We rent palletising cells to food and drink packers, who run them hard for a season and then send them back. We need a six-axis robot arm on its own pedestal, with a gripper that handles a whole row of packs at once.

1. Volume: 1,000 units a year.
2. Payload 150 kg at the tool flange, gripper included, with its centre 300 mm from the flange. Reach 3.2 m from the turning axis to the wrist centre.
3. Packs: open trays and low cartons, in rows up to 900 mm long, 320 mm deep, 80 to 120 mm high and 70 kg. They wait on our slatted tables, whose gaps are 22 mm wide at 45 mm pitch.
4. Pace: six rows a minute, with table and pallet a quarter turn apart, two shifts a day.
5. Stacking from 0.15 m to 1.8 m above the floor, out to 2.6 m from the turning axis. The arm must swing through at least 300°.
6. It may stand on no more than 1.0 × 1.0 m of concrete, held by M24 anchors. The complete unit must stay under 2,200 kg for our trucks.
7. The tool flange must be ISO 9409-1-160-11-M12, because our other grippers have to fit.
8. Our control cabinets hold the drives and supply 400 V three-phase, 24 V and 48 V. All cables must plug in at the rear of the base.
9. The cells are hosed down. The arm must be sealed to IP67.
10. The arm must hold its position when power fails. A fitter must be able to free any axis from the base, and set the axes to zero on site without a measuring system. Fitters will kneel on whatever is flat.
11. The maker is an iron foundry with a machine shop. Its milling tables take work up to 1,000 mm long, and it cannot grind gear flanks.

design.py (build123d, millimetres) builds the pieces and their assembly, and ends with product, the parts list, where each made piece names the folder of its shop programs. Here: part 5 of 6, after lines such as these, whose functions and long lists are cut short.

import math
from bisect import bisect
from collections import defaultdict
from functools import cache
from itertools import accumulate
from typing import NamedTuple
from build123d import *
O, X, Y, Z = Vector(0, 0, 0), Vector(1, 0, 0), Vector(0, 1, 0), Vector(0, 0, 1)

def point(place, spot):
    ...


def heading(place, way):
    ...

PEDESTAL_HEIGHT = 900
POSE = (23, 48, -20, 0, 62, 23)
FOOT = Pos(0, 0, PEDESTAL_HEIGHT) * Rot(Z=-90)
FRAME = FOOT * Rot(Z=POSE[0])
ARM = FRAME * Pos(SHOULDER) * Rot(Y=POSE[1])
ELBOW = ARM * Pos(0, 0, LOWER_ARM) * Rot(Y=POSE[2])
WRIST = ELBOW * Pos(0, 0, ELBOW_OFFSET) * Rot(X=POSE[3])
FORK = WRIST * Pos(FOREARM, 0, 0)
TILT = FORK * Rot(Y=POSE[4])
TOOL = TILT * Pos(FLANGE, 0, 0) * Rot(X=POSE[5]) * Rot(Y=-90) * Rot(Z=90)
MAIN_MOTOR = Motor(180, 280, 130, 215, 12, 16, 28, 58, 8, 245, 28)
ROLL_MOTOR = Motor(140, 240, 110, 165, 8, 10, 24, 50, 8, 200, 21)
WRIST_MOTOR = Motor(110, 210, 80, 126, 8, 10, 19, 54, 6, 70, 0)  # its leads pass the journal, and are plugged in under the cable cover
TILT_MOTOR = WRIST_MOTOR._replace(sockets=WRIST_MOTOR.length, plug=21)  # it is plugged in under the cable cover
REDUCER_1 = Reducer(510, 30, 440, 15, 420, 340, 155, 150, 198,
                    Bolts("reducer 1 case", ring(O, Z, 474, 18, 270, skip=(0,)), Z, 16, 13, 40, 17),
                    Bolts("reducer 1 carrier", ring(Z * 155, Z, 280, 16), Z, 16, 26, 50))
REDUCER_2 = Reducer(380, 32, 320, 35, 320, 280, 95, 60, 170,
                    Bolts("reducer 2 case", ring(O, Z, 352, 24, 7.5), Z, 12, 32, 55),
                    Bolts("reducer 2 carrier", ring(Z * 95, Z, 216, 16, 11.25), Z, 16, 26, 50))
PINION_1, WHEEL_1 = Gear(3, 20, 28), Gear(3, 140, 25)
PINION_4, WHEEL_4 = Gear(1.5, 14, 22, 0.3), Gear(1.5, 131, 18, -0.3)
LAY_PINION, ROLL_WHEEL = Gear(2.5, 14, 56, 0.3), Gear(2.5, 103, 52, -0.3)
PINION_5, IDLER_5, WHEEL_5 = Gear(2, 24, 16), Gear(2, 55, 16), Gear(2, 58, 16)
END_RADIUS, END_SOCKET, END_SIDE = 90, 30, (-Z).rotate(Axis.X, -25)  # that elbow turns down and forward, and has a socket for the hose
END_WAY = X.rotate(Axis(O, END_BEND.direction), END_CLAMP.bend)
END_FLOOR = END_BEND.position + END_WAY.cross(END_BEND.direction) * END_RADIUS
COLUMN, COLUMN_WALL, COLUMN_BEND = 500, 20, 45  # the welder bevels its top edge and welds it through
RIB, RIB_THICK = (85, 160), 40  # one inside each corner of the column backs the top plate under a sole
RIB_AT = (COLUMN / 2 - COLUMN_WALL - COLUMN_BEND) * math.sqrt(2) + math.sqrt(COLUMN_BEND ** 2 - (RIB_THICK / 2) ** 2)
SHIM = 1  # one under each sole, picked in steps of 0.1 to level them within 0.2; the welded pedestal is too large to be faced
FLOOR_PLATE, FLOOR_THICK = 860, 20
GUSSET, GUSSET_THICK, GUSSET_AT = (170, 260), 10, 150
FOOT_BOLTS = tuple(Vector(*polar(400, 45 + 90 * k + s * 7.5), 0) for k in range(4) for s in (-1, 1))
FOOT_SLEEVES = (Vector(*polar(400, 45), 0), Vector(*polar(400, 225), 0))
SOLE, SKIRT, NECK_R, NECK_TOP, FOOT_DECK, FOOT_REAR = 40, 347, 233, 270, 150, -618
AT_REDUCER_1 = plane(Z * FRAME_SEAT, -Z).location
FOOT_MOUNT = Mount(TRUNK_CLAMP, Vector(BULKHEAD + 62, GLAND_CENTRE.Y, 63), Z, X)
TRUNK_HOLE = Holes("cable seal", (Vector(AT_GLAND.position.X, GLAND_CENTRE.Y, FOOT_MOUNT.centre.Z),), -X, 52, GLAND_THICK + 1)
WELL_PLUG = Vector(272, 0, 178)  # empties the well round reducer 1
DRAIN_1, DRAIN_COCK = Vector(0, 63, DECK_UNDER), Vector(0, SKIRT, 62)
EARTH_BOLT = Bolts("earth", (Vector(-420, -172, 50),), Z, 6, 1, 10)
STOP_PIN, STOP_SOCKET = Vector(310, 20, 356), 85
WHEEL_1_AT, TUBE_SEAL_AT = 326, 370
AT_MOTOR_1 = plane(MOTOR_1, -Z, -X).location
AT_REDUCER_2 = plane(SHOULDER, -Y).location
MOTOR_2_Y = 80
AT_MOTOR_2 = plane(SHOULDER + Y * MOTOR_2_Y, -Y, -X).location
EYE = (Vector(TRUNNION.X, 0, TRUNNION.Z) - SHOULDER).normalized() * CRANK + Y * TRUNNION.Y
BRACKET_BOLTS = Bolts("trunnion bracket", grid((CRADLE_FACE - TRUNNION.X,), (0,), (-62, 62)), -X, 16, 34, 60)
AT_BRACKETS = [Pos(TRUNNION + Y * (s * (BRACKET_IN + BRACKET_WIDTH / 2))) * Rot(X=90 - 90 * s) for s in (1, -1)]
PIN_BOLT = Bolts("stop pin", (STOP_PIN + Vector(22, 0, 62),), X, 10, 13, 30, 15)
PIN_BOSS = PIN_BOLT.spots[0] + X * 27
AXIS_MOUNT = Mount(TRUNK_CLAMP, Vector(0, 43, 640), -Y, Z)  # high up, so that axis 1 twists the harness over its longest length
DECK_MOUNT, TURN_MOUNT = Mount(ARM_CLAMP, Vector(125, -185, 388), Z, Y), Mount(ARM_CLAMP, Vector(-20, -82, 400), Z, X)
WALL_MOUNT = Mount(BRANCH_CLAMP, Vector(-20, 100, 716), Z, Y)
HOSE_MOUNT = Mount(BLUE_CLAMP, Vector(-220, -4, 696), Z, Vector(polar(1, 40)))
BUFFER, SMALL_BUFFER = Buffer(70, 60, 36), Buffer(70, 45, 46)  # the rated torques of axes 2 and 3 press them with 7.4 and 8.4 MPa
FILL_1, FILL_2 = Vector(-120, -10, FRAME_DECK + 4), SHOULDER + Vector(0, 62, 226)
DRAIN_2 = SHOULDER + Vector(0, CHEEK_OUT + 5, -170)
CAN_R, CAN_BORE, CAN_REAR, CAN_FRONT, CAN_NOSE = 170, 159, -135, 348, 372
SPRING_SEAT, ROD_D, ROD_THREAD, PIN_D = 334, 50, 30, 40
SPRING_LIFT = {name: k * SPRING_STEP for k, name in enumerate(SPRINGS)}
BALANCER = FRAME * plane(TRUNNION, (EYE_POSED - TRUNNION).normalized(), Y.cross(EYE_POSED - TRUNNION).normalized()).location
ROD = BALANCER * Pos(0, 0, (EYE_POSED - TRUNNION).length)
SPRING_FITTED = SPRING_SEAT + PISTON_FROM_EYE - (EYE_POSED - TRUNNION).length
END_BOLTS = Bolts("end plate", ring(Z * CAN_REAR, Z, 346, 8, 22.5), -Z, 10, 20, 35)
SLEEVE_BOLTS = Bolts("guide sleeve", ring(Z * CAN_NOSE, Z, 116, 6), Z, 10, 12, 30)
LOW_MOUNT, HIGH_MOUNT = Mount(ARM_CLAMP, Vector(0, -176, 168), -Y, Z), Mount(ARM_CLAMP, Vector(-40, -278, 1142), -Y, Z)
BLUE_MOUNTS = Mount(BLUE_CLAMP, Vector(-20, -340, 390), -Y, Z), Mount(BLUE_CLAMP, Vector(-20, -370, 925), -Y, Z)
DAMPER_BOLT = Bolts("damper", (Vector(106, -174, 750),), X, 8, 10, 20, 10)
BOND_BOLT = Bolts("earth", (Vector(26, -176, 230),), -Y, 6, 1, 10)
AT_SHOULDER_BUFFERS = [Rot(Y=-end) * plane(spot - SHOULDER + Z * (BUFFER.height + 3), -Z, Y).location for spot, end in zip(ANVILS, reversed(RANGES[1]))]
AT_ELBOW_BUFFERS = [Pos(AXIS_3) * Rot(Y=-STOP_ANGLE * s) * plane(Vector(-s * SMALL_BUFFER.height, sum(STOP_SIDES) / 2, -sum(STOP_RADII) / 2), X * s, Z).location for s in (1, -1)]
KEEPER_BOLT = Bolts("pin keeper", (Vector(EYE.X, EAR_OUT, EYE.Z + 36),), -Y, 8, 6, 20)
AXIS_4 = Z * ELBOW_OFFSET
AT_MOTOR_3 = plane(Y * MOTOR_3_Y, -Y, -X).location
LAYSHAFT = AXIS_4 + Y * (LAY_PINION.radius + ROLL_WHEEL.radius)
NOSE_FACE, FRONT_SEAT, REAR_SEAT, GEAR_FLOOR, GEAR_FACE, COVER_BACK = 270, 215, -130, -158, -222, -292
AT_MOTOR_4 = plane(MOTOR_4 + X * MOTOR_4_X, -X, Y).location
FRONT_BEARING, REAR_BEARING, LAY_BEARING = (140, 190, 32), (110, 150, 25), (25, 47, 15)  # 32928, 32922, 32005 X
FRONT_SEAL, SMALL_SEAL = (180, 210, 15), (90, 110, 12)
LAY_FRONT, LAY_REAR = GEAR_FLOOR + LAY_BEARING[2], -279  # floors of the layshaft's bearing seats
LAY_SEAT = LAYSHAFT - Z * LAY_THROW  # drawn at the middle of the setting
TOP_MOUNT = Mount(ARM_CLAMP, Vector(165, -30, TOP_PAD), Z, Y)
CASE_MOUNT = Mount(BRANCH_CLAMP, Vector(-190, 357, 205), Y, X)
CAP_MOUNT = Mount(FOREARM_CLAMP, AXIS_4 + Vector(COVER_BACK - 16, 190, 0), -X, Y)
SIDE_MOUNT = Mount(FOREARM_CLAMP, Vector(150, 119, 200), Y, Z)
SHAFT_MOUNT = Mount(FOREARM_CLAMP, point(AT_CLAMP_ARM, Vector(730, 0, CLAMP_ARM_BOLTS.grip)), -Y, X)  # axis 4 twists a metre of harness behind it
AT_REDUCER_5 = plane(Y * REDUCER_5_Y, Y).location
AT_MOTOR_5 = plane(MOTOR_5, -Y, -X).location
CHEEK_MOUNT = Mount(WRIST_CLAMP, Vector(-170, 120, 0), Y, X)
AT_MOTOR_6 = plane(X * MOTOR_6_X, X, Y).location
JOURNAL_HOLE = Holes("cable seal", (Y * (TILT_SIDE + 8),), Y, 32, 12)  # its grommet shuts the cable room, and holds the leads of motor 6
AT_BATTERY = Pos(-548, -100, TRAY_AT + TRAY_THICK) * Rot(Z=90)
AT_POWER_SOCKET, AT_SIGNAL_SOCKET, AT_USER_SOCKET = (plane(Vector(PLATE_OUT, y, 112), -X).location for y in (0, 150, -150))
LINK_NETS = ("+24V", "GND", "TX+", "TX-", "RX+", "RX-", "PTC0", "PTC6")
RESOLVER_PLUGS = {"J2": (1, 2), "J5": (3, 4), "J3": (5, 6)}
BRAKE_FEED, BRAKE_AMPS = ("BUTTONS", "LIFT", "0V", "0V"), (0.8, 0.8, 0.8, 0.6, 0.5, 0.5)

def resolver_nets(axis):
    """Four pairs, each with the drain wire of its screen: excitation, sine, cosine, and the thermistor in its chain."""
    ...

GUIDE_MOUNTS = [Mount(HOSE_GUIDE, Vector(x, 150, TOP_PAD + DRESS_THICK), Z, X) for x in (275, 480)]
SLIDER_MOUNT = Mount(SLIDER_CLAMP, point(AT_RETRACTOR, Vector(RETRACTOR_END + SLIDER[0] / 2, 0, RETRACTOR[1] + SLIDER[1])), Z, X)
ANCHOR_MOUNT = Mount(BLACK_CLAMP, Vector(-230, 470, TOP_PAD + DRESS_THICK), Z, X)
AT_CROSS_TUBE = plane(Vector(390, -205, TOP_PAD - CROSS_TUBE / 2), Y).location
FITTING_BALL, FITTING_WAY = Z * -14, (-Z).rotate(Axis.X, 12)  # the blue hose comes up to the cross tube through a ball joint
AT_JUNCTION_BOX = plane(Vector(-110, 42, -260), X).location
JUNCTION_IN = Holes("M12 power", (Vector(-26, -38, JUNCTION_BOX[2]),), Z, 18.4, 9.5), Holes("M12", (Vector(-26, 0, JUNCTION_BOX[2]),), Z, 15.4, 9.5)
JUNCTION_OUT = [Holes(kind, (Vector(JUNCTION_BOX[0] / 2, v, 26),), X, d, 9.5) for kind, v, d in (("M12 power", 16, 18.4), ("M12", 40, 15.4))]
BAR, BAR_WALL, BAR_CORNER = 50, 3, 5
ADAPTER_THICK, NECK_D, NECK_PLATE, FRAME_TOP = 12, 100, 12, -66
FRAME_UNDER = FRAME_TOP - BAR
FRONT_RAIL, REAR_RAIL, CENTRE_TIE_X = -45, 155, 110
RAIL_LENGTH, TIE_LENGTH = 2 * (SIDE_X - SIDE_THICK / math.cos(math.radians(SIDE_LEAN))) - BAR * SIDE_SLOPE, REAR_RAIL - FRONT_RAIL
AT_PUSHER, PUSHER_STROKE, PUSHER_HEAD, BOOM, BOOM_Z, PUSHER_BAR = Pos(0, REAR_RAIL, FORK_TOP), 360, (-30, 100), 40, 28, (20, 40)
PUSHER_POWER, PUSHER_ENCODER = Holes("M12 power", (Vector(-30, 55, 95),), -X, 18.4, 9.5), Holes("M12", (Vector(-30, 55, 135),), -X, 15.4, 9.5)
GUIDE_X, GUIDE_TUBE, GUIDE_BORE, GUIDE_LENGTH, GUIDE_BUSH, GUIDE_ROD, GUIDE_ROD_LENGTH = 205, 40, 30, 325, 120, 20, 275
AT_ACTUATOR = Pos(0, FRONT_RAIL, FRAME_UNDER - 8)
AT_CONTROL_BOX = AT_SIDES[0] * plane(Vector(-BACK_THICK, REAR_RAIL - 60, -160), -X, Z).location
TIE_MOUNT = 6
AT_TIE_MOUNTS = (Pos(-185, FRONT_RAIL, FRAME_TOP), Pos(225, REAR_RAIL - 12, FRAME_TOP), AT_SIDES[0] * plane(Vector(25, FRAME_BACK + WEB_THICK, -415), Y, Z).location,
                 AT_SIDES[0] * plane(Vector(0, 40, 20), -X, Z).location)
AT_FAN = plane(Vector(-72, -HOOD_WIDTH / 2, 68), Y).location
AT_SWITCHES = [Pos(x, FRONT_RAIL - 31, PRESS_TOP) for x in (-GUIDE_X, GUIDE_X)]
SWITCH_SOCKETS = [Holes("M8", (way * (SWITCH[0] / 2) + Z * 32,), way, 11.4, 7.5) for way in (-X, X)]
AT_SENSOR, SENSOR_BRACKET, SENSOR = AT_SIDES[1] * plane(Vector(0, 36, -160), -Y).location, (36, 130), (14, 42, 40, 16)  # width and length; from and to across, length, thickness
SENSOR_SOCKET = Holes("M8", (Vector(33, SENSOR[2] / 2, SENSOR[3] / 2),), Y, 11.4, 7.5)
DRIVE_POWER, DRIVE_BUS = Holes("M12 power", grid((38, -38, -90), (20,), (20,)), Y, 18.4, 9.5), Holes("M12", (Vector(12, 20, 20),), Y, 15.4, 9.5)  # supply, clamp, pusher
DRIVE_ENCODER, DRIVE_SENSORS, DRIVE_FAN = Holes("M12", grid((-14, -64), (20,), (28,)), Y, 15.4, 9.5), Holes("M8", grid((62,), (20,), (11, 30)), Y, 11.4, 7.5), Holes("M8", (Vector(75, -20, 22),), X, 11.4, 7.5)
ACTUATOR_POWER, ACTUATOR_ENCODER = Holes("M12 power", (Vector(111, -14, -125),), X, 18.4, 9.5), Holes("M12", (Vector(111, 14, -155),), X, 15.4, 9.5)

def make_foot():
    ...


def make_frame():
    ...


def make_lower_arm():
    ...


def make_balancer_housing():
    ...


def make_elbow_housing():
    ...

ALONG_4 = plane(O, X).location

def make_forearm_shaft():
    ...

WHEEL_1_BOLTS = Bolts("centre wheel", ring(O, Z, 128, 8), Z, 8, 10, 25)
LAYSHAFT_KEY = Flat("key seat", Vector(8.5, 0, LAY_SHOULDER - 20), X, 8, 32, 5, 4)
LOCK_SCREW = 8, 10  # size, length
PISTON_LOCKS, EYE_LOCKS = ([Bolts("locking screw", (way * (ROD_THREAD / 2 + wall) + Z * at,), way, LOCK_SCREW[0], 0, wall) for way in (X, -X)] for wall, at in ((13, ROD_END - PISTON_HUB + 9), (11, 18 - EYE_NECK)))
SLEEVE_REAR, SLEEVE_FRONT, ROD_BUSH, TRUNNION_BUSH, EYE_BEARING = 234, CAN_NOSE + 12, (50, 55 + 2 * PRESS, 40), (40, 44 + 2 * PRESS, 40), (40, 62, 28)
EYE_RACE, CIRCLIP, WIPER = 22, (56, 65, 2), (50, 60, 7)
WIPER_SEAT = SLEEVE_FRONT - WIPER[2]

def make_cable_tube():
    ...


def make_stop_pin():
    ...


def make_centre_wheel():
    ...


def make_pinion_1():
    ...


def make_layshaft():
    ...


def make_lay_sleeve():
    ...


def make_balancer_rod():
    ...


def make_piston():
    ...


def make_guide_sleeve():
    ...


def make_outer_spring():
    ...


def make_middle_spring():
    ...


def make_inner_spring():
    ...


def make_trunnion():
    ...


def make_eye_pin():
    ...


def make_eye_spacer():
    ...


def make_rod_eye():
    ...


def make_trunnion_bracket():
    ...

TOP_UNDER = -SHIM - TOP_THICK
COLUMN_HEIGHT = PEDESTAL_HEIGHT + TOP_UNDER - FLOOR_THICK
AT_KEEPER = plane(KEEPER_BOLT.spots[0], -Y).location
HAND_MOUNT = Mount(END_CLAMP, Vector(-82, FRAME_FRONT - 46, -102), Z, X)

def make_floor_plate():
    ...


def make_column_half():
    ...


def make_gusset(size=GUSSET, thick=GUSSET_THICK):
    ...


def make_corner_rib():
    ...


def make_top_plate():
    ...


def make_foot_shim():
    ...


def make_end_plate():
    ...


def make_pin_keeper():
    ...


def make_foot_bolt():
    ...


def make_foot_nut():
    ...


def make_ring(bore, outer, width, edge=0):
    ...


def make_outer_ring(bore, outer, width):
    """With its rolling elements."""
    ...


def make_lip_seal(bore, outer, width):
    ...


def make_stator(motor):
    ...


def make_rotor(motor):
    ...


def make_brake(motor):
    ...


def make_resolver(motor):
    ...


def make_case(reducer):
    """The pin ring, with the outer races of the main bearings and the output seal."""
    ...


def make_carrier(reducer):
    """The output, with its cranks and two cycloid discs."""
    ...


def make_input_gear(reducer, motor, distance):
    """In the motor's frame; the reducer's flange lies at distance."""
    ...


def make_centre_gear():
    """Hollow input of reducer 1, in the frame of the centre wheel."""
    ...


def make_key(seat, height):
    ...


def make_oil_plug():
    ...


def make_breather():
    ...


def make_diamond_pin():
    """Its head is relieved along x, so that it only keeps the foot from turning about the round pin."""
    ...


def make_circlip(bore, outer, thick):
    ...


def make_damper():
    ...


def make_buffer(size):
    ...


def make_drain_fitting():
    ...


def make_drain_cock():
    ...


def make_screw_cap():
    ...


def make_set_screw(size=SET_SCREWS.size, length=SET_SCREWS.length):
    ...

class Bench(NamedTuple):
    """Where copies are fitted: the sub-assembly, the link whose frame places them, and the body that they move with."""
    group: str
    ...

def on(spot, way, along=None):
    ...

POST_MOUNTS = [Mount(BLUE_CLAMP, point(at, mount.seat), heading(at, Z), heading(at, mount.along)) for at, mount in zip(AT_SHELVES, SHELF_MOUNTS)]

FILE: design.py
# ---------------------------------------------------------------- wiring
#
# The controller's cabinet holds the six drives, the contactors and the stop circuit, which cuts the 400 V, lets the brakes fall and opens both STO lines of the gripper. It fuses every supply, and its cables end at the foot.
# 400 V three-phase, a drive for each motor: Power socket-1 - motor harness - motors 1 to 3 (12 A, 36 A peak), 4 (8 A, 24 A peak), 5 and 6 (5 A, 15 A peak), each with its earth wire.
# Earth: Power socket-1 - earth lead - a screw in the foot, and - motor harness - a screw in the lower arm; the other links are earthed through their motors.
# 24 V 4 A for the brakes: Power socket-1 - brake feed - Brake board (the controller's output, and a button for each brake) - motor harness - six brakes.
# 24 V 0.2 A for measuring: Signal socket - link - Measuring board, backed by the 7.2 V battery - four screened pairs to each resolver and thermistor.
# Every screen has a pin at both ends, and is earthed at the board alone, through its screws and the tray. The round plugs are moulded onto their jackets.
# 48 V 8 A and fieldbus for the gripper: Power socket-2 - motor harness and its blue hose - Junction box - upper hose - Servo drive, which feeds the motors and encoders of clamp and pusher, the clamp's brake and the fan.
# 24 V STO1 and STO2 go with it: when either opens, the Servo drive takes the torque off clamp and pusher, and the clamp's brake falls.
# The two home switches and the carton sensor hang on the Servo drive's sensor inputs.

MOTOR_PLACES = [("Main stator-1", FRAME * AT_MOTOR_1, MAIN_MOTOR), ("Main stator-2", FRAME * AT_MOTOR_2, MAIN_MOTOR), ("Main stator-3", ELBOW * AT_MOTOR_3, MAIN_MOTOR),
                ("Roll stator-1", ELBOW * AT_MOTOR_4, ROLL_MOTOR), ("Tilt stator-1", FORK * AT_MOTOR_5, TILT_MOTOR), ("Wrist stator-1", TILT * AT_MOTOR_6, WRIST_MOTOR)]
PHASES = {MAIN_MOTOR: ("M23 6", "AWG12", 12), ROLL_MOTOR: ("M17 6", "AWG14", 8), TILT_MOTOR: ("M17 6", "AWG18", 5), WRIST_MOTOR: ("Mini-Fit 2x3", "AWG18", 5)}
INLINE_6 = {"power 6": (PHASES[WRIST_MOTOR][0], Vector(-268, 136, -49)), "signal 6": ("Micro-Fit 2x6", Vector(-268, 136, 49))}  # latching plug pairs under the wrist's cable cover
CORE_COLOURS = ("white", "brown", "green", "yellow", "grey", "pink", "blue", "red")
CONTROL_BOX, JUNCTION, ACTUATOR = TOOL * AT_CONTROL_BOX, ELBOW * AT_JUNCTION_BOX, TOOL * AT_ACTUATOR
RESOLVER_PAIR = "2x0.14 screened twisted-pair robot cable", 3  # thin pairs bear 600 degrees of twist a metre; axes 1, 4 and 5 ask about 320
GRIPPER_POWER = ("+48V", "red", 2.5, 8), ("0V", "blue", 2.5, 8), ("STO1", "orange", 0.5, 0.05), ("STO2", "white", 0.5, 0.05), ("PE", "green-yellow", 2.5, 0)  # net, colour, mm2, amps
FIELDBUS = "4x0.14 green screened twisted-pair robot cable", 5, ("TD+", "RD+", "TD-", "RD-"), 0.1  # it bears 360 degrees of twist a metre
SENSOR_NETS = ("+48V", "HOME1", "0V", "HOME2")
BLUE_HOSE, BLACK_HOSE = "dark blue conduit 32", "conduit 40"


def plug(copy, place, socket, poles, index=0, **more):
    return {"on": copy, "by": f"{socket.name} {poles}", "at": point(place, socket.spots[index]), "out": heading(place, socket.way), **more}


def terminals(copy, place, spot, pitch):
    """The contacts at the back of a socket in the connector plate."""
    return {"on": copy, "by": "screw" if pitch > 3 else "solder", "at": point(FOOT * place, spot), "out": heading(FOOT * place, -Z), "row": heading(FOOT * place, X), "pitch": pitch}


def held(copy, link, mount, **more):
    return {"by": copy, "at": point(link, mount.centre), "along": heading(link, mount.along), **more}


def sealed(copy, link, hole, **more):
    return {"by": copy, "at": point(link, hole.spots[0] - hole.way * 3), "along": heading(link, -hole.way), **more}


def led(link, *spots):
    return [point(link, Vector(spot)) for spot in spots]


def run(start, length, spots, end, cover=None):
    return {"via": [start, length, *spots, end], **({"cover": cover} if cover else {})}


def cable(start, end, kind, d, nets, amps, first=1, second=1):
    return {"kind": kind, "d": d, "from": start, "to": end, "cores": [[net, str(first + k), str(second + k), "green-yellow" if net == "PE" else CORE_COLOURS[second + k - 1], amps] for k, net in enumerate(nets)]}


def gripper_cable(start, end, colour):
    return {"kind": f"3x2.5+2x0.5 {colour} robot cable", "d": 11, "from": start, "to": end, "cores": [[net, str(pin), str(pin), f"{core} {size} mm2", amps] for pin, (net, core, size, amps) in enumerate(GRIPPER_POWER, 1)]}


def motor_wires(axis):
    """Net, wire and amps of the six pins of a motor's power plug."""
    _, gauge, amps = PHASES[MOTOR_PLACES[axis - 1][2]]
    return [*((f"{phase}{axis}", f"{gauge} {colour} flex 600 V", amps) for phase, colour in zip("UVW", ("black", "brown", "grey"))), ("PE", f"{gauge} green-yellow flex 600 V", 0),
            *((net, f"AWG22 {colour} flex 600 V", BRAKE_AMPS[axis - 1]) for net, colour in ((f"BRAKE{axis}", "red"), ("0V", "blue")))]


def resolver_pairs(axis, start, end, first=1):
    cores = [[net, str(first + k), str(1 + k), ("white", "brown", "black")[k % 3], 0.02] for k, net in enumerate(resolver_nets(axis))]
    return [{"kind": RESOLVER_PAIR[0], "d": RESOLVER_PAIR[1], "from": start, "to": end, "cores": cores[k:k + 3]} for k in range(0, len(cores), 3)]


def motor_6_leads():
    copy, place, motor = MOTOR_PLACES[5]
    ends = {name: {"by": housing, "at": point(FORK, spot), "out": heading(FORK, X), "row": heading(FORK, Y), "mates": f"Motor harness.{name}", "body": "forearm"} for name, (housing, spot) in INLINE_6.items()}
    ends["motor"] = {"on": copy, "by": "mould", "at": point(place, motor.power), "out": heading(place, X)}
    return {"name": "Motor 6 leads", "after": "Signal socket-1", "ends": ends,
            "holds": {"journal": sealed("Journal seal-1", TILT, JOURNAL_HOLE), "cheek": held("Wrist clamp-1", FORK, CHEEK_MOUNT)},
            "runs": [run("motor", 32, [], "journal"), run("cheek", 320, led(FORK, (-110, 138, 22), (-40, 134, 60), (20, 138, 62), (40, 146, 34), (16, 144, 8)), "journal"),
                     *(run(name, 110, [], "cheek") for name in INLINE_6)],
            "wires": [[net, f"motor.{pin}", f"power 6.{pin}", wire, amps] for pin, (net, wire, amps) in enumerate(motor_wires(6), 1)], "cables": resolver_pairs(6, "motor", "signal 6", 7)}


def gripper_lines():
    """Ends, holds, runs, wires and cables of the gripper's supply and bus. They pass axis 1 inside the trunk's braid, the supply as loose cores, and go on to the elbow in the blue hose."""
    ends = {**{name: terminals("Power socket-2", AT_USER_SOCKET, Vector(x, 0, -16), pitch) | {"after": "Signal socket-1"} for name, x, pitch in (("supply", -20, 6), ("bus", 20, 4.4))},
            "jacket": {"by": "strip", "at": point(FRAME, HOSE_MOUNT.centre + HOSE_MOUNT.along * 50), "along": heading(FRAME, -HOSE_MOUNT.along), "body": "frame"},
            "supply in": plug("Junction box-1", JUNCTION, JUNCTION_IN[0], 5), "bus in": plug("Junction box-1", JUNCTION, JUNCTION_IN[1], 4)}
    holds = {"hose wall": held("Hose clamp-1", FRAME, HOSE_MOUNT), "post top": held("Hose clamp-4", FRAME, POST_MOUNTS[0]), "post foot": held("Hose clamp-5", FRAME, POST_MOUNTS[1]),
             "hose low": held("Hose clamp-2", ARM, BLUE_MOUNTS[0]), "hose high": held("Hose clamp-3", ARM, BLUE_MOUNTS[1]), "side": held("Forearm clamp-2", ELBOW, SIDE_MOUNT),
             "fitting": {"by": "Hose fitting-1", "at": point(ELBOW * AT_CROSS_TUBE, FITTING_BALL + FITTING_WAY * 18), "along": heading(ELBOW * AT_CROSS_TUBE, -FITTING_WAY)}}
    runs = [run("supply", 320, led(FOOT, (-540, -156, 104), (-475, -80, 84), (-420, -30, 86)), "seal", "sleeve"),
            run("bus", 300, led(FOOT, (-540, -128, 104), (-485, -70, 86), (-420, -28, 88)), "seal"),
            run("axis", 300, led(FRAME, (-14, 28, 705), (-60, 70, 745), (-110, 76, 750), (-150, 54, 747)), "jacket", "sleeve"),
            run("jacket", 50, [], "hose wall"),
            run("hose wall", 630, led(FRAME, (-305, -80, 785), (-335, -175, 860), (-305, -285, 895), (-250, -390, 870)), "post top", BLUE_HOSE),
            run("post top", 495, led(FRAME, (-240, -565, 740), (-255, -605, 660), (-230, -590, 575), (-160, -535, 535)), "post foot", BLUE_HOSE),
            run("post foot", 1235, led(FRAME, (55, -500, 495), (170, -480, 415), (300, -440, 390), (415, -395, 435), (485, -360, 545), (505, -350, 675), (505, -360, 810), (525, -380, 945)), "hose low", BLUE_HOSE),
            run("hose low", 537, [], "hose high", BLUE_HOSE),
            run("hose high", 1098, led(ARM, (-25, -425, 1050), (-35, -458, 1172), (-32, -510, 1290), (5, -565, 1395), (72, -580, 1497), (158, -542, 1578), (224, -455, 1636), (255, -348, 1681)), "fitting", BLUE_HOSE),
            run("fitting", 996, led(ELBOW, (390, -150, 322), (390, 280, 322), (340, 345, 315), (270, 290, 305), (190, 180, 300), (152, 142, 255)), "side", "sleeve"),
            run("side", 860, led(ELBOW, (155, 170, 110), (170, 250, -90), (130, 240, -260), (90, 160, -325), (70, 80, -320), (50, 30, -302)), "supply in"),
            run("side", 960, led(ELBOW, (160, 175, 110), (180, 270, -100), (140, 265, -300), (100, 185, -365), (85, 100, -335), (60, 40, -280)), "bus in")]
    wires = [[net, f"supply.{pin}", f"jacket.{pin}", f"{size} mm2 {colour} flex 600 V", amps] for pin, (net, colour, size, amps) in enumerate(GRIPPER_POWER, 1)]
    return ends, holds, runs, wires, [gripper_cable("jacket", "supply in", "blue"), cable("bus", "bus in", *FIELDBUS)]

def motor_harness():
    ends, holds, runs, wires, cables = gripper_lines()
    last = {"after": "Signal socket-1"}
    ends |= {"drives": terminals("Power socket-1", AT_POWER_SOCKET, Vector(0, 6, -16), 4.4) | last, "brakes": {"board": "Brake board-1", "ref": "J2", **last},
             **{f"axes {a}-{b}": {"board": "Measuring board-1", "ref": ref, "keyed": "by label and length", **last} for ref, (a, b) in RESOLVER_PLUGS.items()},
             **{name: {"by": housing, "at": point(FORK, spot), "out": heading(FORK, -X), "row": heading(FORK, Y), "mates": f"Motor 6 leads.{name}", "body": "forearm"} for name, (housing, spot) in INLINE_6.items()}}
    ends["arm"] = {"on": "Lower arm-1", "by": "ring M6", "at": point(ARM, BOND_BOLT.spots[0]), "out": heading(ARM, Z), "row": heading(ARM, -Y)}
    wires += [["PE", "drives.25", "arm.1", "AWG12 green-yellow flex 600 V"]]
    cables += [pair for a, b in RESOLVER_PLUGS.values() for axis, first in ((a, 1), (b, 13)) for pair in resolver_pairs(axis, f"axes {a}-{b}", f"signal {axis}", first)]
    for axis, (copy, place, motor) in enumerate(MOTOR_PLACES, 1):
        if motor.plug:
            way = {"out": heading(place, motor.out), **({} if motor.out == X else {"exit": heading(place, X)})}
            ends[f"power {axis}"] = {"on": copy, "by": PHASES[motor][0], "at": point(place, motor.power), **way, "keyed": f"label MP{axis}"}
            ends[f"signal {axis}"] = {"on": copy, "by": "M12 12", "at": point(place, motor.signal), **way, "keyed": f"label FB{axis}"}
        sources = [*(f"drives.{4 * axis - 3 + k}" for k in range(4)), f"brakes.{7 - axis}", f"brakes.{13 - axis}"]
        wires += [[net, source, f"power {axis}.{pin}", wire, amps] for pin, (source, (net, wire, amps)) in enumerate(zip(sources, motor_wires(axis)), 1)]
    holds |= {"seal": sealed("Trunk seal-1", FOOT, TRUNK_HOLE, after="@gland"), "foot": held("Trunk clamp-2", FOOT, FOOT_MOUNT, after="@gland"),
              "axis": held("Trunk clamp-1", FRAME, AXIS_MOUNT), "wall": held("Branch clamp-1", FRAME, WALL_MOUNT), "deck": held("Arm clamp-2", FRAME, DECK_MOUNT),
              "low": held("Arm clamp-3", ARM, LOW_MOUNT), "high": held("Arm clamp-4", ARM, HIGH_MOUNT), "top": held("Arm clamp-5", ELBOW, TOP_MOUNT), "case": held("Branch clamp-2", ELBOW, CASE_MOUNT),
              "cap": held("Forearm clamp-1", ELBOW, CAP_MOUNT),
              "turn": held("Arm clamp-1", FRAME, TURN_MOUNT), "shaft": held("Forearm clamp-3", WRIST, SHAFT_MOUNT, after="@clamp arm"), "wrist": {"at": point(WRIST, Vector(1000, 0, -20)), "along": heading(WRIST, X)}}
    trunk = [run("drives", 262, led(FOOT, (-480, -6, 104), (-410, -18, 93)), "seal", "sleeve"),
             run("brakes", 170, led(FOOT, (-438, -72, 122), (-432, -42, 100), (-400, -23, 93)), "seal", "sleeve"),
             run("axes 1-2", 212, led(FOOT, (-495, 26, 108), (-455, 12, 114), (-405, -14, 95)), "seal", "ties"),
             run("axes 3-4", 220, led(FOOT, (-466, 80, 104), (-448, 34, 112), (-410, -10, 96)), "seal", "ties"),
             run("axes 5-6", 295, led(FOOT, (-495, 133, 112), (-464, 58, 124), (-415, -6, 98)), "seal", "ties"),
             run("seal", 72, [], "foot", "braid"),
             run("foot", 850, led(FOOT, (-200, -16, 80), (-120, -8, 60), (-30, 2, 72), (2, 4, 140), (2, 6, 390)), "axis", "braid"),
             run("axis", 170, led(FRAME, (-4, 20, 700), (-14, 50, 735)), "wall", "sleeve"),
             run("wall", 375, led(FRAME, (-50, 170, 738), (-150, 235, 725), (-205, 248, 680), (-190, 249, 640)), "power 1", "sleeve"),
             run("wall", 345, led(FRAME, (-50, 155, 735), (-130, 205, 725), (-185, 220, 680), (-165, 223, 640)), "signal 1", "sleeve"),
             run("wall", 355, led(FRAME, (-10, 200, 745), (50, 300, 765)), "power 2", "sleeve"),
             run("wall", 380, led(FRAME, (-10, 200, 755), (60, 300, 790)), "signal 2", "sleeve"),
             run("axis", 560, led(FRAME, (-12, 6, 705), (-62, -12, 735), (-115, -24, 680), (-125, -32, 560), (-105, -58, 455)), "turn", "sleeve"),
             run("turn", 208, led(FRAME, (85, -100, 417)), "deck", "sleeve"),
             run("deck", 780, led(FRAME, (130, -265, 420), (190, -345, 510), (280, -355, 670), (312, -315, 760)) + led(ARM, (0, -240, 20), (0, -202, 90)), "low", "sleeve"),
             run("low", 235, led(ARM, (-8, -200, 260), (0, -192, 305), (24, -180, 295)), "arm"),
             run("low", 990, led(ARM, (-10, -210, 400), (-30, -270, 900)), "high", "sleeve"),
             run("high", 700, led(ARM, (-40, -330, 1240), (-30, -345, 1380), (-10, -285, 1550), (20, -160, 1660)), "top", "sleeve"),
             run("top", 610, led(ELBOW, (150, 70, 358), (132, 140, 330), (100, 345, 318), (68, 428, 265), (64, 418, 215)), "power 4", "sleeve"),
             run("top", 650, led(ELBOW, (156, 70, 356), (140, 140, 328), (115, 345, 305), (85, 440, 250), (68, 425, 192)), "signal 4", "ties"),
             run("top", 662, led(ELBOW, (140, 60, 358), (105, 135, 330), (30, 265, 318), (-70, 368, 248)), "case", "sleeve"),
             run("case", 412, led(ELBOW, (-260, 378, 180), (-285, 352, 80), (-245, 288, 5)), "power 3", "sleeve"),
             run("case", 386, led(ELBOW, (-245, 377, 180), (-260, 357, 90), (-215, 288, 25)), "signal 3", "sleeve"),
             run("case", 303, led(ELBOW, (-270, 375, 203), (-325, 310, 200)), "cap", "sleeve"),
             run("cap", 1252, led(WRIST, (-330, 80, 0), (-318, 25, 0), (-270, 0, 0), (200, 5, 0)), "shaft", "braid"),
             run("shaft", 275, [], "wrist", "sleeve"),
             run("wrist", 385, led(FORK, (-480, 10, -22), (-405, 35, -26), (-369, 85, -26), (-358, 118, -25), (-325, 136, -25)), "power 5", "sleeve"),
             run("wrist", 390, led(FORK, (-480, 10, 18), (-405, 35, 26), (-369, 85, 26), (-355, 118, 25)), "signal 5", "sleeve"),
             *(run("wrist", 395, led(FORK, (-480, 15, 6 * s), (-405, 45, 36 * s), (-370, 95, 46 * s), (-345, 132, 48 * s)), name, "sleeve") for name, s in zip(INLINE_6, (-1, 1)))]
    return {"name": "Motor harness", "after": "Junction box-1", "ends": ends, "holds": holds, "runs": trunk + runs, "wires": wires, "cables": cables}


HARNESSES = [
    motor_harness(), motor_6_leads(),
    {"name": "Brake feed", "after": "Signal socket-1",
     "ends": {"socket": terminals("Power socket-1", AT_POWER_SOCKET, Vector(-40, -8, -16), 4.4), "board": {"board": "Brake board-1", "ref": "J1"}},
     "runs": [run("socket", 120, led(FOOT, (-570, -50, 116), (-535, -64, 118)), "board", "ties")],
     "wires": [[net, f"socket.{k + 1}", f"board.{k + 1}", f"AWG18 {colour}", sum(BRAKE_AMPS)] for k, (net, colour) in enumerate(zip(BRAKE_FEED, ("orange", "red", "blue", "blue")))]},
    {"name": "Earth lead", "after": "Signal socket-1",
     "ends": {"socket": terminals("Power socket-1", AT_POWER_SOCKET, Vector(-8, -8, -16), 4.4),
              "stud": {"on": "Foot-1", "by": "ring M6", "at": point(FOOT, EARTH_BOLT.spots[0]), "out": heading(FOOT, -X), "row": heading(FOOT, Z)}},
     "runs": [run("socket", 315, led(FOOT, (-572, -20, 140), (-552, -85, 138), (-520, -135, 80), (-480, -170, 56)), "stud")],
     "wires": [["PE", "socket.1", "stud.1", "4 mm2 green-yellow"]]},
    {"name": "Drain hose", "after": "Drain cock-1",
     "ends": {"sump": {"on": "Drain fitting-1", "by": "fitting", "at": point(FOOT, DRAIN_1 - Z * 18), "out": heading(FOOT, -Z)},
              "cock": {"on": "Drain cock-1", "by": "fitting", "at": point(FOOT, DRAIN_COCK - Y * 34), "out": heading(FOOT, -Y)}},
     "runs": [run("sump", 295, led(FOOT, (0, 80, 62), (0, 140, 50)), "cock")],
     "cables": [{"kind": "PU hose", "d": 10, "from": "sump", "to": "cock"}]},
    {"name": "Link", "after": "Signal socket-1",
     "ends": {"socket": terminals("Signal socket-1", AT_SIGNAL_SOCKET, Z * -12, 2.4), "board": {"board": "Measuring board-1", "ref": "J1"}},
     "runs": [run("socket", 115, led(FOOT, (-575, 142, 112), (-552, 132, 95)), "board", "twisted")],
     "wires": [[net, f"socket.{k + 1}", f"board.{k + 1}", f"AWG24 {CORE_COLOURS[k]}", 0.2] for k, net in enumerate(LINK_NETS)]},
    {"name": "Battery leads", "after": "Signal socket-1",
     "ends": {"pack": {"on": "Battery-1", "by": "lead", "at": point(FOOT * AT_BATTERY, Vector(32, 0, 15)), "out": heading(FOOT * AT_BATTERY, X), "row": heading(FOOT, X), "pitch": 3}, "board": {"board": "Measuring board-1", "ref": "J4"}},
     "runs": [run("pack", 135, led(FOOT, (-548, -30, 62), (-546, 0, 86), (-543, 20, 88)), "board")],
     "wires": [["VBAT", "pack.1", "board.1", "AWG24 red", 0.0001], ["GND", "pack.2", "board.2", "AWG24 black", 0.0001]]},
    {"name": "Upper hose", "after": "@gripper",
     "ends": {"supply out": plug("Junction box-1", JUNCTION, JUNCTION_OUT[0], 5), "bus out": plug("Junction box-1", JUNCTION, JUNCTION_OUT[1], 4, keyed="D-coded"),
              "supply": plug("Servo drive-1", CONTROL_BOX, DRIVE_POWER, 5), "bus": plug("Servo drive-1", CONTROL_BOX, DRIVE_BUS, 4, keyed="D-coded")},
     "holds": {"anchor": held("Large hose clamp-1", ELBOW, ANCHOR_MOUNT), "slider": held("Slider clamp-1", ELBOW, SLIDER_MOUNT),
               "hand": {"by": "Hose end-1", "at": point(TOOL, HAND_MOUNT.seat + END_FLOOR + END_WAY * (END_SOCKET / 2)), "along": heading(TOOL, END_WAY)},
               "side": {"tie": "Tie mount-4", "at": point(TOOL * AT_TIE_MOUNTS[3], Z * (TIE_MOUNT + 10)), "along": heading(TOOL, Y)}},
     "runs": [*(run(end, length, led(ELBOW, (-80, 210, z), (-60, 345, z + 90), (shift - 30, 395, 100), (shift - 30, 420, 320), (-110, 460, 430)), "anchor", "sleeve") for end, length, z, shift in (("supply out", 975, -230, 15), ("bus out", 935, -190, 0))),
              run("anchor", 1000, led(ELBOW, (-480, 480, 438), (-700, 445, 438), (-775, 315, 438), (-735, 195, 438), (-630, 148, 438)), "slider", BLACK_HOSE),
              run("slider", 2910, led(ELBOW, *(mount.centre for mount in GUIDE_MOUNTS))
                  + led(TOOL, (-165, 805, 880), (-85, 710, 765), (-5, 635, 640), (80, 570, 515), (165, 500, 390), (250, 425, 270), (320, 335, 155), (360, 225, 40), (350, 95, -65), (280, -35, -135), (145, -130, -140)), "hand", BLACK_HOSE),
              run("hand", 386, led(TOOL, (-30, -124, -40), (-82, -116, -32), (-160, -112, -42), (-235, -80, -70), (-272, -20, -92)), "side", "sleeve"),
              run("side", 355, led(TOOL, (-283, 150, -102), (-295, 235, -145), (-304, 230, -215)), "supply"),
              run("side", 385, led(TOOL, (-285, 160, -100), (-300, 250, -155), (-309, 235, -240)), "bus")],
     "cables": [gripper_cable("supply out", "supply", "black"), cable("bus out", "bus", "4x0.34 black screened twisted-pair robot cable", 8, *FIELDBUS[2:])]},
    {"name": "Switch cable", "after": "@gripper",
     "ends": {"drive": plug("Servo drive-1", CONTROL_BOX, DRIVE_SENSORS, 4), "switch": plug("Home switch-1", TOOL * AT_SWITCHES[0], SWITCH_SOCKETS[0], 4)},
     "holds": {"rail": {"tie": "Tie mount-1", "at": point(TOOL * AT_TIE_MOUNTS[0], Z * (TIE_MOUNT + 7.5)), "along": heading(TOOL, X)}},
     "runs": [run("drive", 640, led(TOOL, (-272, 222, -200), (-190, 245, -185), (-112, 200, -168), (-115, 130, -150), (-150, 75, -115), (-148, 25, -62), (-135, -25, -50)), "rail"),
              run("rail", 695, led(TOOL, (-285, -75, -75), (-362, -105, -181), (-425, -115, -285), (-437, -115, -368), (-393, -105, -440), (-318, -87, -480)), "switch", "conduit 10")],
     "cables": [cable("drive", "switch", "4x0.5 black robot cable", 8, SENSOR_NETS, 0.1)]},
    {"name": "Switch link", "after": "@gripper",
     "ends": {"left": plug("Home switch-1", TOOL * AT_SWITCHES[0], SWITCH_SOCKETS[1], 4), "right": plug("Home switch-2", TOOL * AT_SWITCHES[1], SWITCH_SOCKETS[0], 4)},
     "runs": [run("left", 336, led(TOOL, (-80, -76, -514), (0, -78, -519), (80, -76, -514)), "right")],
     "cables": [cable("left", "right", "4x0.25 white cable", 4.5, SENSOR_NETS, 0.1)]},
    {"name": "Sensor cable", "after": "@gripper",
     "ends": {"drive": plug("Servo drive-1", CONTROL_BOX, DRIVE_SENSORS, 3, 1, keyed="by label"), "sensor": plug("Carton sensor-1", TOOL * AT_SENSOR, SENSOR_SOCKET, 3)},
     "holds": {"rail": {"tie": "Tie mount-2", "at": point(TOOL * AT_TIE_MOUNTS[1], Z * (TIE_MOUNT + 3)), "along": heading(TOOL, X)}},
     "runs": [run("drive", 680, led(TOOL, (-295, 215, -208), (-220, 240, -208), (-110, 188, -205), (0, 140, -180), (115, 108, -140), (165, 112, -85), (188, 130, -58)), "rail"),
              run("rail", 245, led(TOOL, (270, 130, -60), (298, 80, -100), (310, 34, -170)), "sensor")],
     "cables": [cable("drive", "sensor", "3x0.25 black cable", 4.5, ("+48V", "CARTON", "0V"), 0.1)]},
    {"name": "Actuator power", "after": "@gripper",
     "ends": {"drive": plug("Servo drive-1", CONTROL_BOX, DRIVE_POWER, 6, 1), "motor": plug("Actuator motor-1", ACTUATOR, ACTUATOR_POWER, 6, exit=heading(TOOL, Z))},
     "runs": [run("drive", 800, led(TOOL, (-295, 230, -303), (-190, 262, -265), (-20, 220, -195), (100, 110, -165), (135, 10, -145), (134, -45, -170)), "motor")],
     "cables": [cable("drive", "motor", "6x0.75 orange screened cable", 8.5, ("U", "V", "W", "PE", "BRAKE+", "BRAKE-"), 5)]},
    {"name": "Actuator encoder", "after": "@gripper",
     "ends": {"drive": plug("Servo drive-1", CONTROL_BOX, DRIVE_ENCODER, 8), "motor": plug("Actuator motor-1", ACTUATOR, ACTUATOR_ENCODER, 8, exit=heading(TOOL, Z))},
     "runs": [run("drive", 790, led(TOOL, (-305, 240, -285), (-190, 277, -270), (-10, 228, -215), (100, 125, -195), (133, 35, -180), (132, -18, -205)), "motor")],
     "cables": [cable("drive", "motor", "8x0.14 orange screened twisted-pair cable", 5.4, ("+5V", "GND", "A+", "A-", "B+", "B-", "Z+", "Z-"), 0.1)]},
    {"name": "Pusher cables", "after": "@gripper",
     "ends": {"drive": plug("Servo drive-1", CONTROL_BOX, DRIVE_POWER, 4, 2), "counter": plug("Servo drive-1", CONTROL_BOX, DRIVE_ENCODER, 6, 1),
              "motor": plug("Pusher motor-1", TOOL * AT_PUSHER, PUSHER_POWER, 4), "encoder": plug("Pusher motor-1", TOOL * AT_PUSHER, PUSHER_ENCODER, 6)},
     "holds": {"leg": {"tie": "Tie mount-3", "at": point(TOOL * AT_TIE_MOUNTS[2], Z * (TIE_MOUNT + 6.5)), "along": heading(CONTROL_BOX, X)}},
     "runs": [run("drive", 232, led(TOOL, (-322, 222, -385), (-308, 219, -450)), "leg"), run("counter", 267, led(TOOL, (-328, 222, -360), (-312, 224, -440)), "leg"),
              run("leg", 295, led(TOOL, (-280, 201, -595), (-200, 210, -605)), "motor"), run("leg", 295, led(TOOL, (-275, 201, -588), (-190, 210, -580)), "encoder")],
     "cables": [cable("drive", "motor", "4x0.75 black screened cable", 7, ("U", "V", "W", "PE"), 4),
                cable("counter", "encoder", "6x0.14 black screened twisted-pair cable", 5, ("+5V", "GND", "CLOCK+", "CLOCK-", "DATA+", "DATA-"), 0.1)]},
    {"name": "Fan leads", "after": "@gripper",
     "ends": {"fan": {"on": "Fan-1", "by": "lead", "at": point(CONTROL_BOX * AT_FAN, Vector(30, 0, 20)), "out": heading(CONTROL_BOX, X), "row": heading(CONTROL_BOX, Z), "pitch": 2}, "drive": plug("Servo drive-1", CONTROL_BOX, DRIVE_FAN, 3)},
     "runs": [run("fan", 275, led(CONTROL_BOX, (10, -55, 70), (60, 20, 62), (115, 20, 45), (122, -10, 26)), "drive")],
     "wires": [["+48V", "drive.1", "fan.1", "AWG26 red", 0.05], ["0V", "drive.3", "fan.2", "AWG26 black", 0.05]]}]


if __name__ == "__main__":
    site, frame, arm, elbow = Bench("robot", FOOT, "foot"), Bench("robot", FRAME, "frame"), Bench("robot", ARM, "arm"), Bench("robot", ELBOW, "elbow")
    forearm, wrist, tool = Bench("robot", WRIST, "forearm"), Bench("robot", FORK, "forearm"), Bench("robot", TOOL, "tool")
    base, under, tray, post = Bench("base", FRAME, "frame"), Bench("base", FOOT, "foot"), Bench("tray", FOOT, "foot"), Bench("post", FRAME, "frame")
    can, cradle, sleeve, rod, eye = Bench("balancer", BALANCER, "balancer"), Bench("balancer", FRAME, "frame"), Bench("sleeve", BALANCER, "balancer"), Bench("rod", ROD, "rod"), Bench("eye", ROD, "rod")
    upper, spindle, bracket = Bench("upper arm", ELBOW, "elbow"), Bench("upper arm", WRIST * ALONG_4, "forearm"), Bench("bracket", ELBOW, "elbow")
    lid, liner, strip = Bench("gear cover", ELBOW, "elbow"), Bench("liner", WRIST * ALONG_4, "forearm"), Bench("clamp arm", WRIST, "forearm")
    lay, gears = (Bench(group, ELBOW * on(LAYSHAFT, X) * Rot(Z=180 / LAY_PINION.teeth), "layshaft") for group in ("layshaft", "upper arm"))
    fork, tilt, flange, journal = Bench("wrist", FORK, "forearm"), Bench("wrist", TILT, "tilt"), Bench("wrist", TOOL, "tool"), Bench("journal", TILT, "tilt")
    neck, extension, gland = Bench("neck", TOOL, "tool"), Bench("extension", WRIST, "forearm"), Bench("gland", FOOT, "foot")
    hand, comb, press, hood = Bench("gripper", TOOL, "tool"), Bench("fork", TOOL, "tool"), Bench("press", TOOL, "press beam"), Bench("hood", TOOL * AT_CONTROL_BOX, "tool")
    motor_1, motor_2, motor_3 = Bench("motor 1", FRAME * AT_MOTOR_1, "frame"), Bench("motor 2", FRAME * AT_MOTOR_2, "frame"), Bench("motor 3", ELBOW * AT_MOTOR_3, "elbow")
    motor_4, motor_5, motor_6 = Bench("motor 4", ELBOW * AT_MOTOR_4, "elbow"), Bench("motor 5", FORK * AT_MOTOR_5, "forearm"), Bench("motor 6", TILT * AT_MOTOR_6, "tilt")
    reducer_1, reducer_2, reducer_3 = Bench("reducer 1", FRAME, "frame"), Bench("reducer 2", FRAME, "frame"), Bench("reducer 3", ELBOW, "elbow")
    reducer_5, reducer_6 = Bench("reducer 5", FORK, "forearm"), Bench("reducer 6", TILT, "tilt")
    at_rotor_4 = Rot(Z=(180 + 180 * WHEEL_4.teeth / LAY_PINION.teeth) / PINION_4.teeth)
    at_wheel_5 = AT_REDUCER_5 * Rot(Z=180 / WHEEL_5.teeth)
    at_springs = {name: Pos(0, 0, SPRING_SEAT + lift - SPRING_FITTED) for name, lift in SPRING_LIFT.items()}
    at_piston_locks, at_eye_locks = ([on(lock.spots[0] + lock.way * (LOCK_SCREW[1] - lock.length), lock.way) for lock in locks] for locks in (PISTON_LOCKS, EYE_LOCKS))
    at_guides = [Pos(x, FRONT_RAIL, FRAME_UNDER) for x in (-GUIDE_X, GUIDE_X)]
    at_rails = [on(Vector(-RAIL_LENGTH / 2, y, FRAME_TOP - BAR / 2), X, Z) for y in (FRONT_RAIL, REAR_RAIL)]

    assembly = Compound(children=[
        # pedestal
        *site.put("Floor plate", make_floor_plate(), Pos(0, 0, -PEDESTAL_HEIGHT)),  # Floor plate
        *site.put("Column half", make_column_half(), [Rot(Z=a) * Pos(0, 0, TOP_UNDER - COLUMN_HEIGHT / 2) * Rot(X=90) for a in (90, 270)], -Z, 100, ("weld", "Floor plate"), apart=True),  # Column half
        *site.put("Gusset", make_gusset(), [Rot(Z=90 * k) * on(Vector(COLUMN / 2, y + GUSSET_THICK / 2, FLOOR_THICK - PEDESTAL_HEIGHT), -Y) for k in range(4) for y in (-GUSSET_AT, GUSSET_AT)], Z, 900, ("weld", "Floor plate")),  # Gusset
        *site.put("Corner rib", make_corner_rib(), [Rot(Z=45 + 90 * k) * on(Vector(RIB_AT, RIB_THICK / 2, TOP_UNDER), -Y, -X) for k in range(4)], X, 60, apart=True),  # Corner rib
        *site.put("Top plate", make_top_plate(), Pos(0, 0, TOP_UNDER), Z, 60, ("weld", "Column half-1", "Column half-2")),  # Top plate
        *site.put("Guide pin", make_ring(0, 20, 40, -2), Pos(FOOT_SLEEVES[0] - Z * 23), Z, 60, ("press", "Top plate")),  # Guide pin
        *site.put("Diamond pin", make_diamond_pin(), Pos(FOOT_SLEEVES[1] - Z * SHIM) * Rot(Z=45), Z, 60, ("press", "Top plate")),  # Diamond pin
        *site.put("Foot shim", make_foot_shim(), [Pos(0, 0, -SHIM) * Rot(Z=45 + 90 * k) for k in range(4)], Z),  # Foot shim
        # axis 1
        *base.put("Frame", make_frame()),  # Frame
        *base.put("Small seal", make_lip_seal(*SMALL_SEAL), Pos(0, 0, TUBE_SEAL_AT - SMALL_SEAL[2]), -Z, 110, ("press", "Frame")),  # Small seal
        *base.put("Stop pin", make_stop_pin(), Pos(STOP_PIN), -Z, 130),  # Stop pin
        *base.screws(PIN_BOLT),  # Screw M10x30
        *base.put("Screw cap", make_screw_cap(), on(PIN_BOSS, X), X, 20, ("press", "Frame")),  # Screw cap
        *reducer_1.put("Reducer 1 case", make_case(REDUCER_1), AT_REDUCER_1),  # Reducer 1 case
        *reducer_1.put("Reducer 1 carrier", make_carrier(REDUCER_1), Rot(Z=-POSE[0]) * AT_REDUCER_1, body="foot", along=True),  # Reducer 1 carrier
        *reducer_1.put("Reducer 1 input", make_centre_gear(), Pos(0, 0, WHEEL_1_AT), body="centre gear", along=True),  # Reducer 1 input
        *reducer_1.o_ring(REDUCER_1.spigot_d, AT_REDUCER_1, 1),  # O ring 442
        *reducer_1.face_ring(REDUCER_1, AT_REDUCER_1, "foot"),  # O ring 200
        *reducer_1.put("Centre wheel", make_centre_wheel(), Pos(0, 0, WHEEL_1_AT), Z, body="centre gear"),  # Centre wheel
        *reducer_1.screws(WHEEL_1_BOLTS, Pos(0, 0, WHEEL_1_AT), "centre gear"),  # Screw M8x25
        *base.take(reducer_1, -Z, 200).screws(REDUCER_1.case_bolts, AT_REDUCER_1),  # Screw M16x40
        *under.put("Foot", make_foot(), Location(), -Z, 200),  # Foot
        *under.screws(REDUCER_1.carrier_bolts, AT_REDUCER_1),  # Screw M16x50
        *under.put("Cable tube", make_cable_tube(), Location(), -Z, 400, ("press", "Foot")),  # Cable tube
        *under.put("Drain fitting", make_drain_fitting(), on(DRAIN_1, -Z), -Z, 160),  # Drain fitting
        *under.put("Drain cock", make_drain_cock(), on(DRAIN_COCK, Y), Y),  # Drain cock
        *site.take(base, Z, 100).put("Foot washer", make_ring(25, 44, 4), [Pos(s + Z * SOLE) for s in FOOT_BOLTS], Z, apart=True),  # Foot washer
        *site.put("Foot bolt", make_foot_bolt(), [Pos(s + Z * (SOLE + 4)) for s in FOOT_BOLTS], Z, 110, apart=True),  # Foot bolt
        *site.put("Foot washer", make_ring(25, 44, 4), [on(s + Z * TOP_UNDER, -Z) for s in FOOT_BOLTS], Z, apart=True),  # Foot washer
        *site.put("Foot nut", make_foot_nut(), [on(s + Z * (TOP_UNDER - 4), -Z) for s in FOOT_BOLTS], Z, apart=True),  # Foot nut
        *motor_1.put("Main stator", make_stator(MAIN_MOTOR)),  # Main stator
        *motor_1.put("Main rotor", make_rotor(MAIN_MOTOR), Rot(Z=180 / PINION_1.teeth), body="rotor 1", along=True),  # Main rotor
        *motor_1.put("Main brake", make_brake(MAIN_MOTOR), along=True),  # Main brake
        *motor_1.put("Main resolver", make_resolver(MAIN_MOTOR), along=True),  # Main resolver
        *motor_1.o_ring(MAIN_MOTOR.pilot, Location(), -1),  # O ring 132
        *motor_1.put("Pinion 1", make_pinion_1(), Rot(Z=180 / PINION_1.teeth), Z, 60, ("press", "Main rotor"), "rotor 1"),  # Pinion 1
        *frame.take(motor_1, Z, 450).screws(MAIN_MOTOR.bolts, AT_MOTOR_1),  # Screw M12x35
        *site.put("Well plug", make_oil_plug(), on(WELL_PLUG, X), X, 300),  # Well plug
        *frame.put("Oil plug", make_oil_plug(), [Pos(FILL_1), Pos(FILL_2), on(DRAIN_2, Y)], Z, 650, apart=True),  # Oil plug
        *frame.clamps(AXIS_MOUNT),  # Trunk clamp
        *frame.clamp_screws(AXIS_MOUNT),  # Screw M6x12
        *frame.clamps(TURN_MOUNT, DECK_MOUNT),  # Arm clamp
        *frame.clamp_screws(TURN_MOUNT, DECK_MOUNT),  # Screw M6x12
        *frame.clamps(WALL_MOUNT),  # Branch clamp
        *frame.clamp_screws(WALL_MOUNT),  # Screw M6x12
        *frame.clamps(HOSE_MOUNT),  # Hose clamp
        *frame.clamp_screws(HOSE_MOUNT),  # Screw M8x16
        # axis 2
        *reducer_2.put("Reducer 2 case", make_case(REDUCER_2), AT_REDUCER_2),  # Reducer 2 case
        *reducer_2.put("Reducer 2 carrier", make_carrier(REDUCER_2), AT_REDUCER_2 * Rot(Z=-POSE[1]), body="arm", along=True),  # Reducer 2 carrier
        *reducer_2.o_ring(REDUCER_2.spigot_d, AT_REDUCER_2, 1),  # O ring 322
        *reducer_2.face_ring(REDUCER_2, AT_REDUCER_2, "arm"),  # O ring 172
        *frame.take(reducer_2, -Y, 150).screws(REDUCER_2.case_bolts, AT_REDUCER_2),  # Screw M12x55
        *arm.put("Lower arm", make_lower_arm(), Location(), -Y, 200),  # Lower arm
        *arm.screws(REDUCER_2.carrier_bolts, on(O, -Y)),  # Screw M16x50
        *motor_2.put("Main stator", make_stator(MAIN_MOTOR)),  # Main stator
        *motor_2.put("Main rotor", make_rotor(MAIN_MOTOR), body="rotor 2", along=True),  # Main rotor
        *motor_2.put("Main brake", make_brake(MAIN_MOTOR), along=True),  # Main brake
        *motor_2.put("Main resolver", make_resolver(MAIN_MOTOR), along=True),  # Main resolver
        *motor_2.o_ring(MAIN_MOTOR.pilot, Location(), -1),  # O ring 132
        *motor_2.put("Reducer 2 input", make_input_gear(REDUCER_2, MAIN_MOTOR, MOTOR_2_Y), Location(), Z, 60, ("press", "Main rotor"), "rotor 2"),  # Reducer 2 input
        *frame.take(motor_2, Y, 150).screws(MAIN_MOTOR.bolts, AT_MOTOR_2),  # Screw M12x35
        *arm.clamps(LOW_MOUNT, HIGH_MOUNT),  # Arm clamp
        *arm.clamp_screws(LOW_MOUNT, HIGH_MOUNT),  # Screw M6x12
        *arm.clamps(*BLUE_MOUNTS),  # Hose clamp
        *arm.clamp_screws(*BLUE_MOUNTS),  # Screw M8x16
        *arm.put("Damper", make_damper(), on(DAMPER_BOLT.spots[0], X), X, 30),  # Damper
        *arm.screws(DAMPER_BOLT),  # Screw M8x20
        *arm.screws(BOND_BOLT),  # Screw M6x10
        *arm.put("Eye spacer", make_eye_spacer(), on(Vector(EYE.X, 0, EYE.Z), Y), -Y, 130, ("press", "Lower arm")),  # Eye spacer
        *arm.put("Buffer", make_buffer(BUFFER), AT_SHOULDER_BUFFERS, Z, 20, apart=True),  # Buffer
        *[screw for at in AT_SHOULDER_BUFFERS for screw in arm.screws(BUFFER.bolts, at)],  # Screw M6x16
        *arm.put("Small buffer", make_buffer(SMALL_BUFFER), AT_ELBOW_BUFFERS, Z, 20, apart=True),  # Small buffer
        *[screw for at in AT_ELBOW_BUFFERS for screw in arm.screws(SMALL_BUFFER.bolts, at)],  # Screw M6x16
        *can.put("Balancer housing", make_balancer_housing()),  # Balancer housing
        *can.put("Trunnion", make_trunnion(), [on(O, Y), on(O, -Y)], Z, 40, ("press", "Balancer housing"), apart=True),  # Trunnion
        *sleeve.put("Guide sleeve", make_guide_sleeve()),  # Guide sleeve
        *sleeve.put("Rod bush", make_ring(*ROD_BUSH), [on(Z * (WIPER_SEAT - ROD_BUSH[2]), Z), on(Z * (SLEEVE_REAR + ROD_BUSH[2]), -Z)], Z, 50, ("press", "Guide sleeve"), apart=True),  # Rod bush
        *sleeve.put("Rod wiper", make_ring(WIPER[0], WIPER[1] + 0.3, WIPER[2], -0.5), Pos(0, 0, WIPER_SEAT), Z, 20, ("press", "Guide sleeve")),  # Rod wiper
        *can.take(sleeve, Z, 160).screws(SLEEVE_BOLTS),  # Screw M10x30
        *can.put("Outer spring", make_outer_spring(), at_springs["Outer spring"], -Z, 500),  # Outer spring
        *can.put("Middle spring", make_middle_spring(), at_springs["Middle spring"], -Z, 500),  # Middle spring
        *can.put("Inner spring", make_inner_spring(), at_springs["Inner spring"], -Z, 500),  # Inner spring
        *rod.put("Balancer rod", make_balancer_rod()),  # Balancer rod
        *rod.put("Piston", make_piston(), Location(), -Z, 50),  # Piston

        *rod.put("Locking screw", make_set_screw(*LOCK_SCREW), at_piston_locks, Z, 20, apart=True),  # Locking screw
        *eye.put("Rod eye", make_rod_eye()),  # Rod eye
        *eye.inner(EYE_BEARING, on(Y * (-EYE_BEARING[2] / 2), Y), Y, body="arm"),  # Eye bearing inner
        *eye.put("Eye bearing outer", make_outer_ring(*EYE_BEARING[:2], EYE_RACE), on(Y * (-EYE_RACE / 2), Y), join=("press", "Rod eye"), along=True),  # Eye bearing outer
        *eye.put("Eye circlip", make_circlip(*CIRCLIP), [on(way * (EYE_RACE / 2), way) for way in (Y, -Y)], Z, 20, ("snap", "Rod eye"), apart=True),  # Eye circlip
        *can.take(rod, -Z, 690).take(eye, Z, 40)._replace(link=ROD).put("Locking screw", make_set_screw(*LOCK_SCREW), at_eye_locks, Z, 20, body="rod", apart=True),  # Locking screw
        *can.put("End plate", make_end_plate(), Pos(0, 0, CAN_REAR - END_BOLTS.grip), -Z),  # End plate
        *can.screws(END_BOLTS),  # Screw M10x35
        *can.put("Breather", make_breather(), on(Z * (CAN_REAR - END_BOLTS.grip), -Z), -Z),  # Breather
        *cradle.put("Trunnion bracket", make_trunnion_bracket(), AT_BRACKETS, Y, 60, apart=True),  # Trunnion bracket
        *cradle.put("Trunnion bush", make_ring(*TRUNNION_BUSH), [at * on(Y * (-TRUNNION_BUSH[2] / 2), Y) for at in AT_BRACKETS], Z, 60, apart=True),  # Trunnion bush
        *frame.take(can, -X, 700, Vector(-5, -5, 0)).screws(BRACKET_BOLTS, AT_BRACKETS[0]),  # Screw M16x60
        *frame.screws(BRACKET_BOLTS, AT_BRACKETS[1]),  # Screw M16x60
        *arm.put("Eye pin", make_eye_pin(), on(Vector(EYE.X, 0, EYE.Z), Y), -Y, 160),  # Eye pin
        *arm.put("Pin keeper", make_pin_keeper(), AT_KEEPER, -Y),  # Pin keeper
        *arm.screws(KEEPER_BOLT),  # Screw M8x20
        *upper.put("Elbow housing", make_elbow_housing()),  # Elbow housing
        *upper.put("Lay sleeve", make_lay_sleeve(), on(LAY_SEAT + X * LAY_FRONT, -X, Z), -X, 100, ("press", "Elbow housing")),  # Lay sleeve
        *upper.inner(FRONT_BEARING, on(AXIS_4 + X * FRONT_SEAT, X), X, body="forearm", join=("press", "Forearm shaft-1")),  # Front bearing inner
        *upper.outer(FRONT_BEARING, on(AXIS_4 + X * FRONT_SEAT, X), join=("press", "Elbow housing")),  # Front bearing outer
        *upper.put("Front seal", make_lip_seal(*FRONT_SEAL), on(AXIS_4 + X * (NOSE_FACE - 18), X), X, 30, ("press", "Elbow housing")),  # Front seal
        *spindle.put("Forearm shaft", make_forearm_shaft(), Location(), Z, 600),  # Forearm shaft
        *lay.put("Layshaft", make_layshaft()),  # Layshaft
        *lay.inner(LAY_BEARING, Pos(0, 0, GEAR_FLOOR), Z, join=("press", "Layshaft")),  # Lay bearing inner
        *lay.outer(LAY_BEARING, Pos(0, 0, GEAR_FLOOR), body="elbow", join=("press", "Lay sleeve-1")),  # Lay bearing outer
        *lay.put("Lay key", make_key(LAYSHAFT_KEY, 7), on(LAYSHAFT_KEY.floor, X), X, 20),  # Lay key
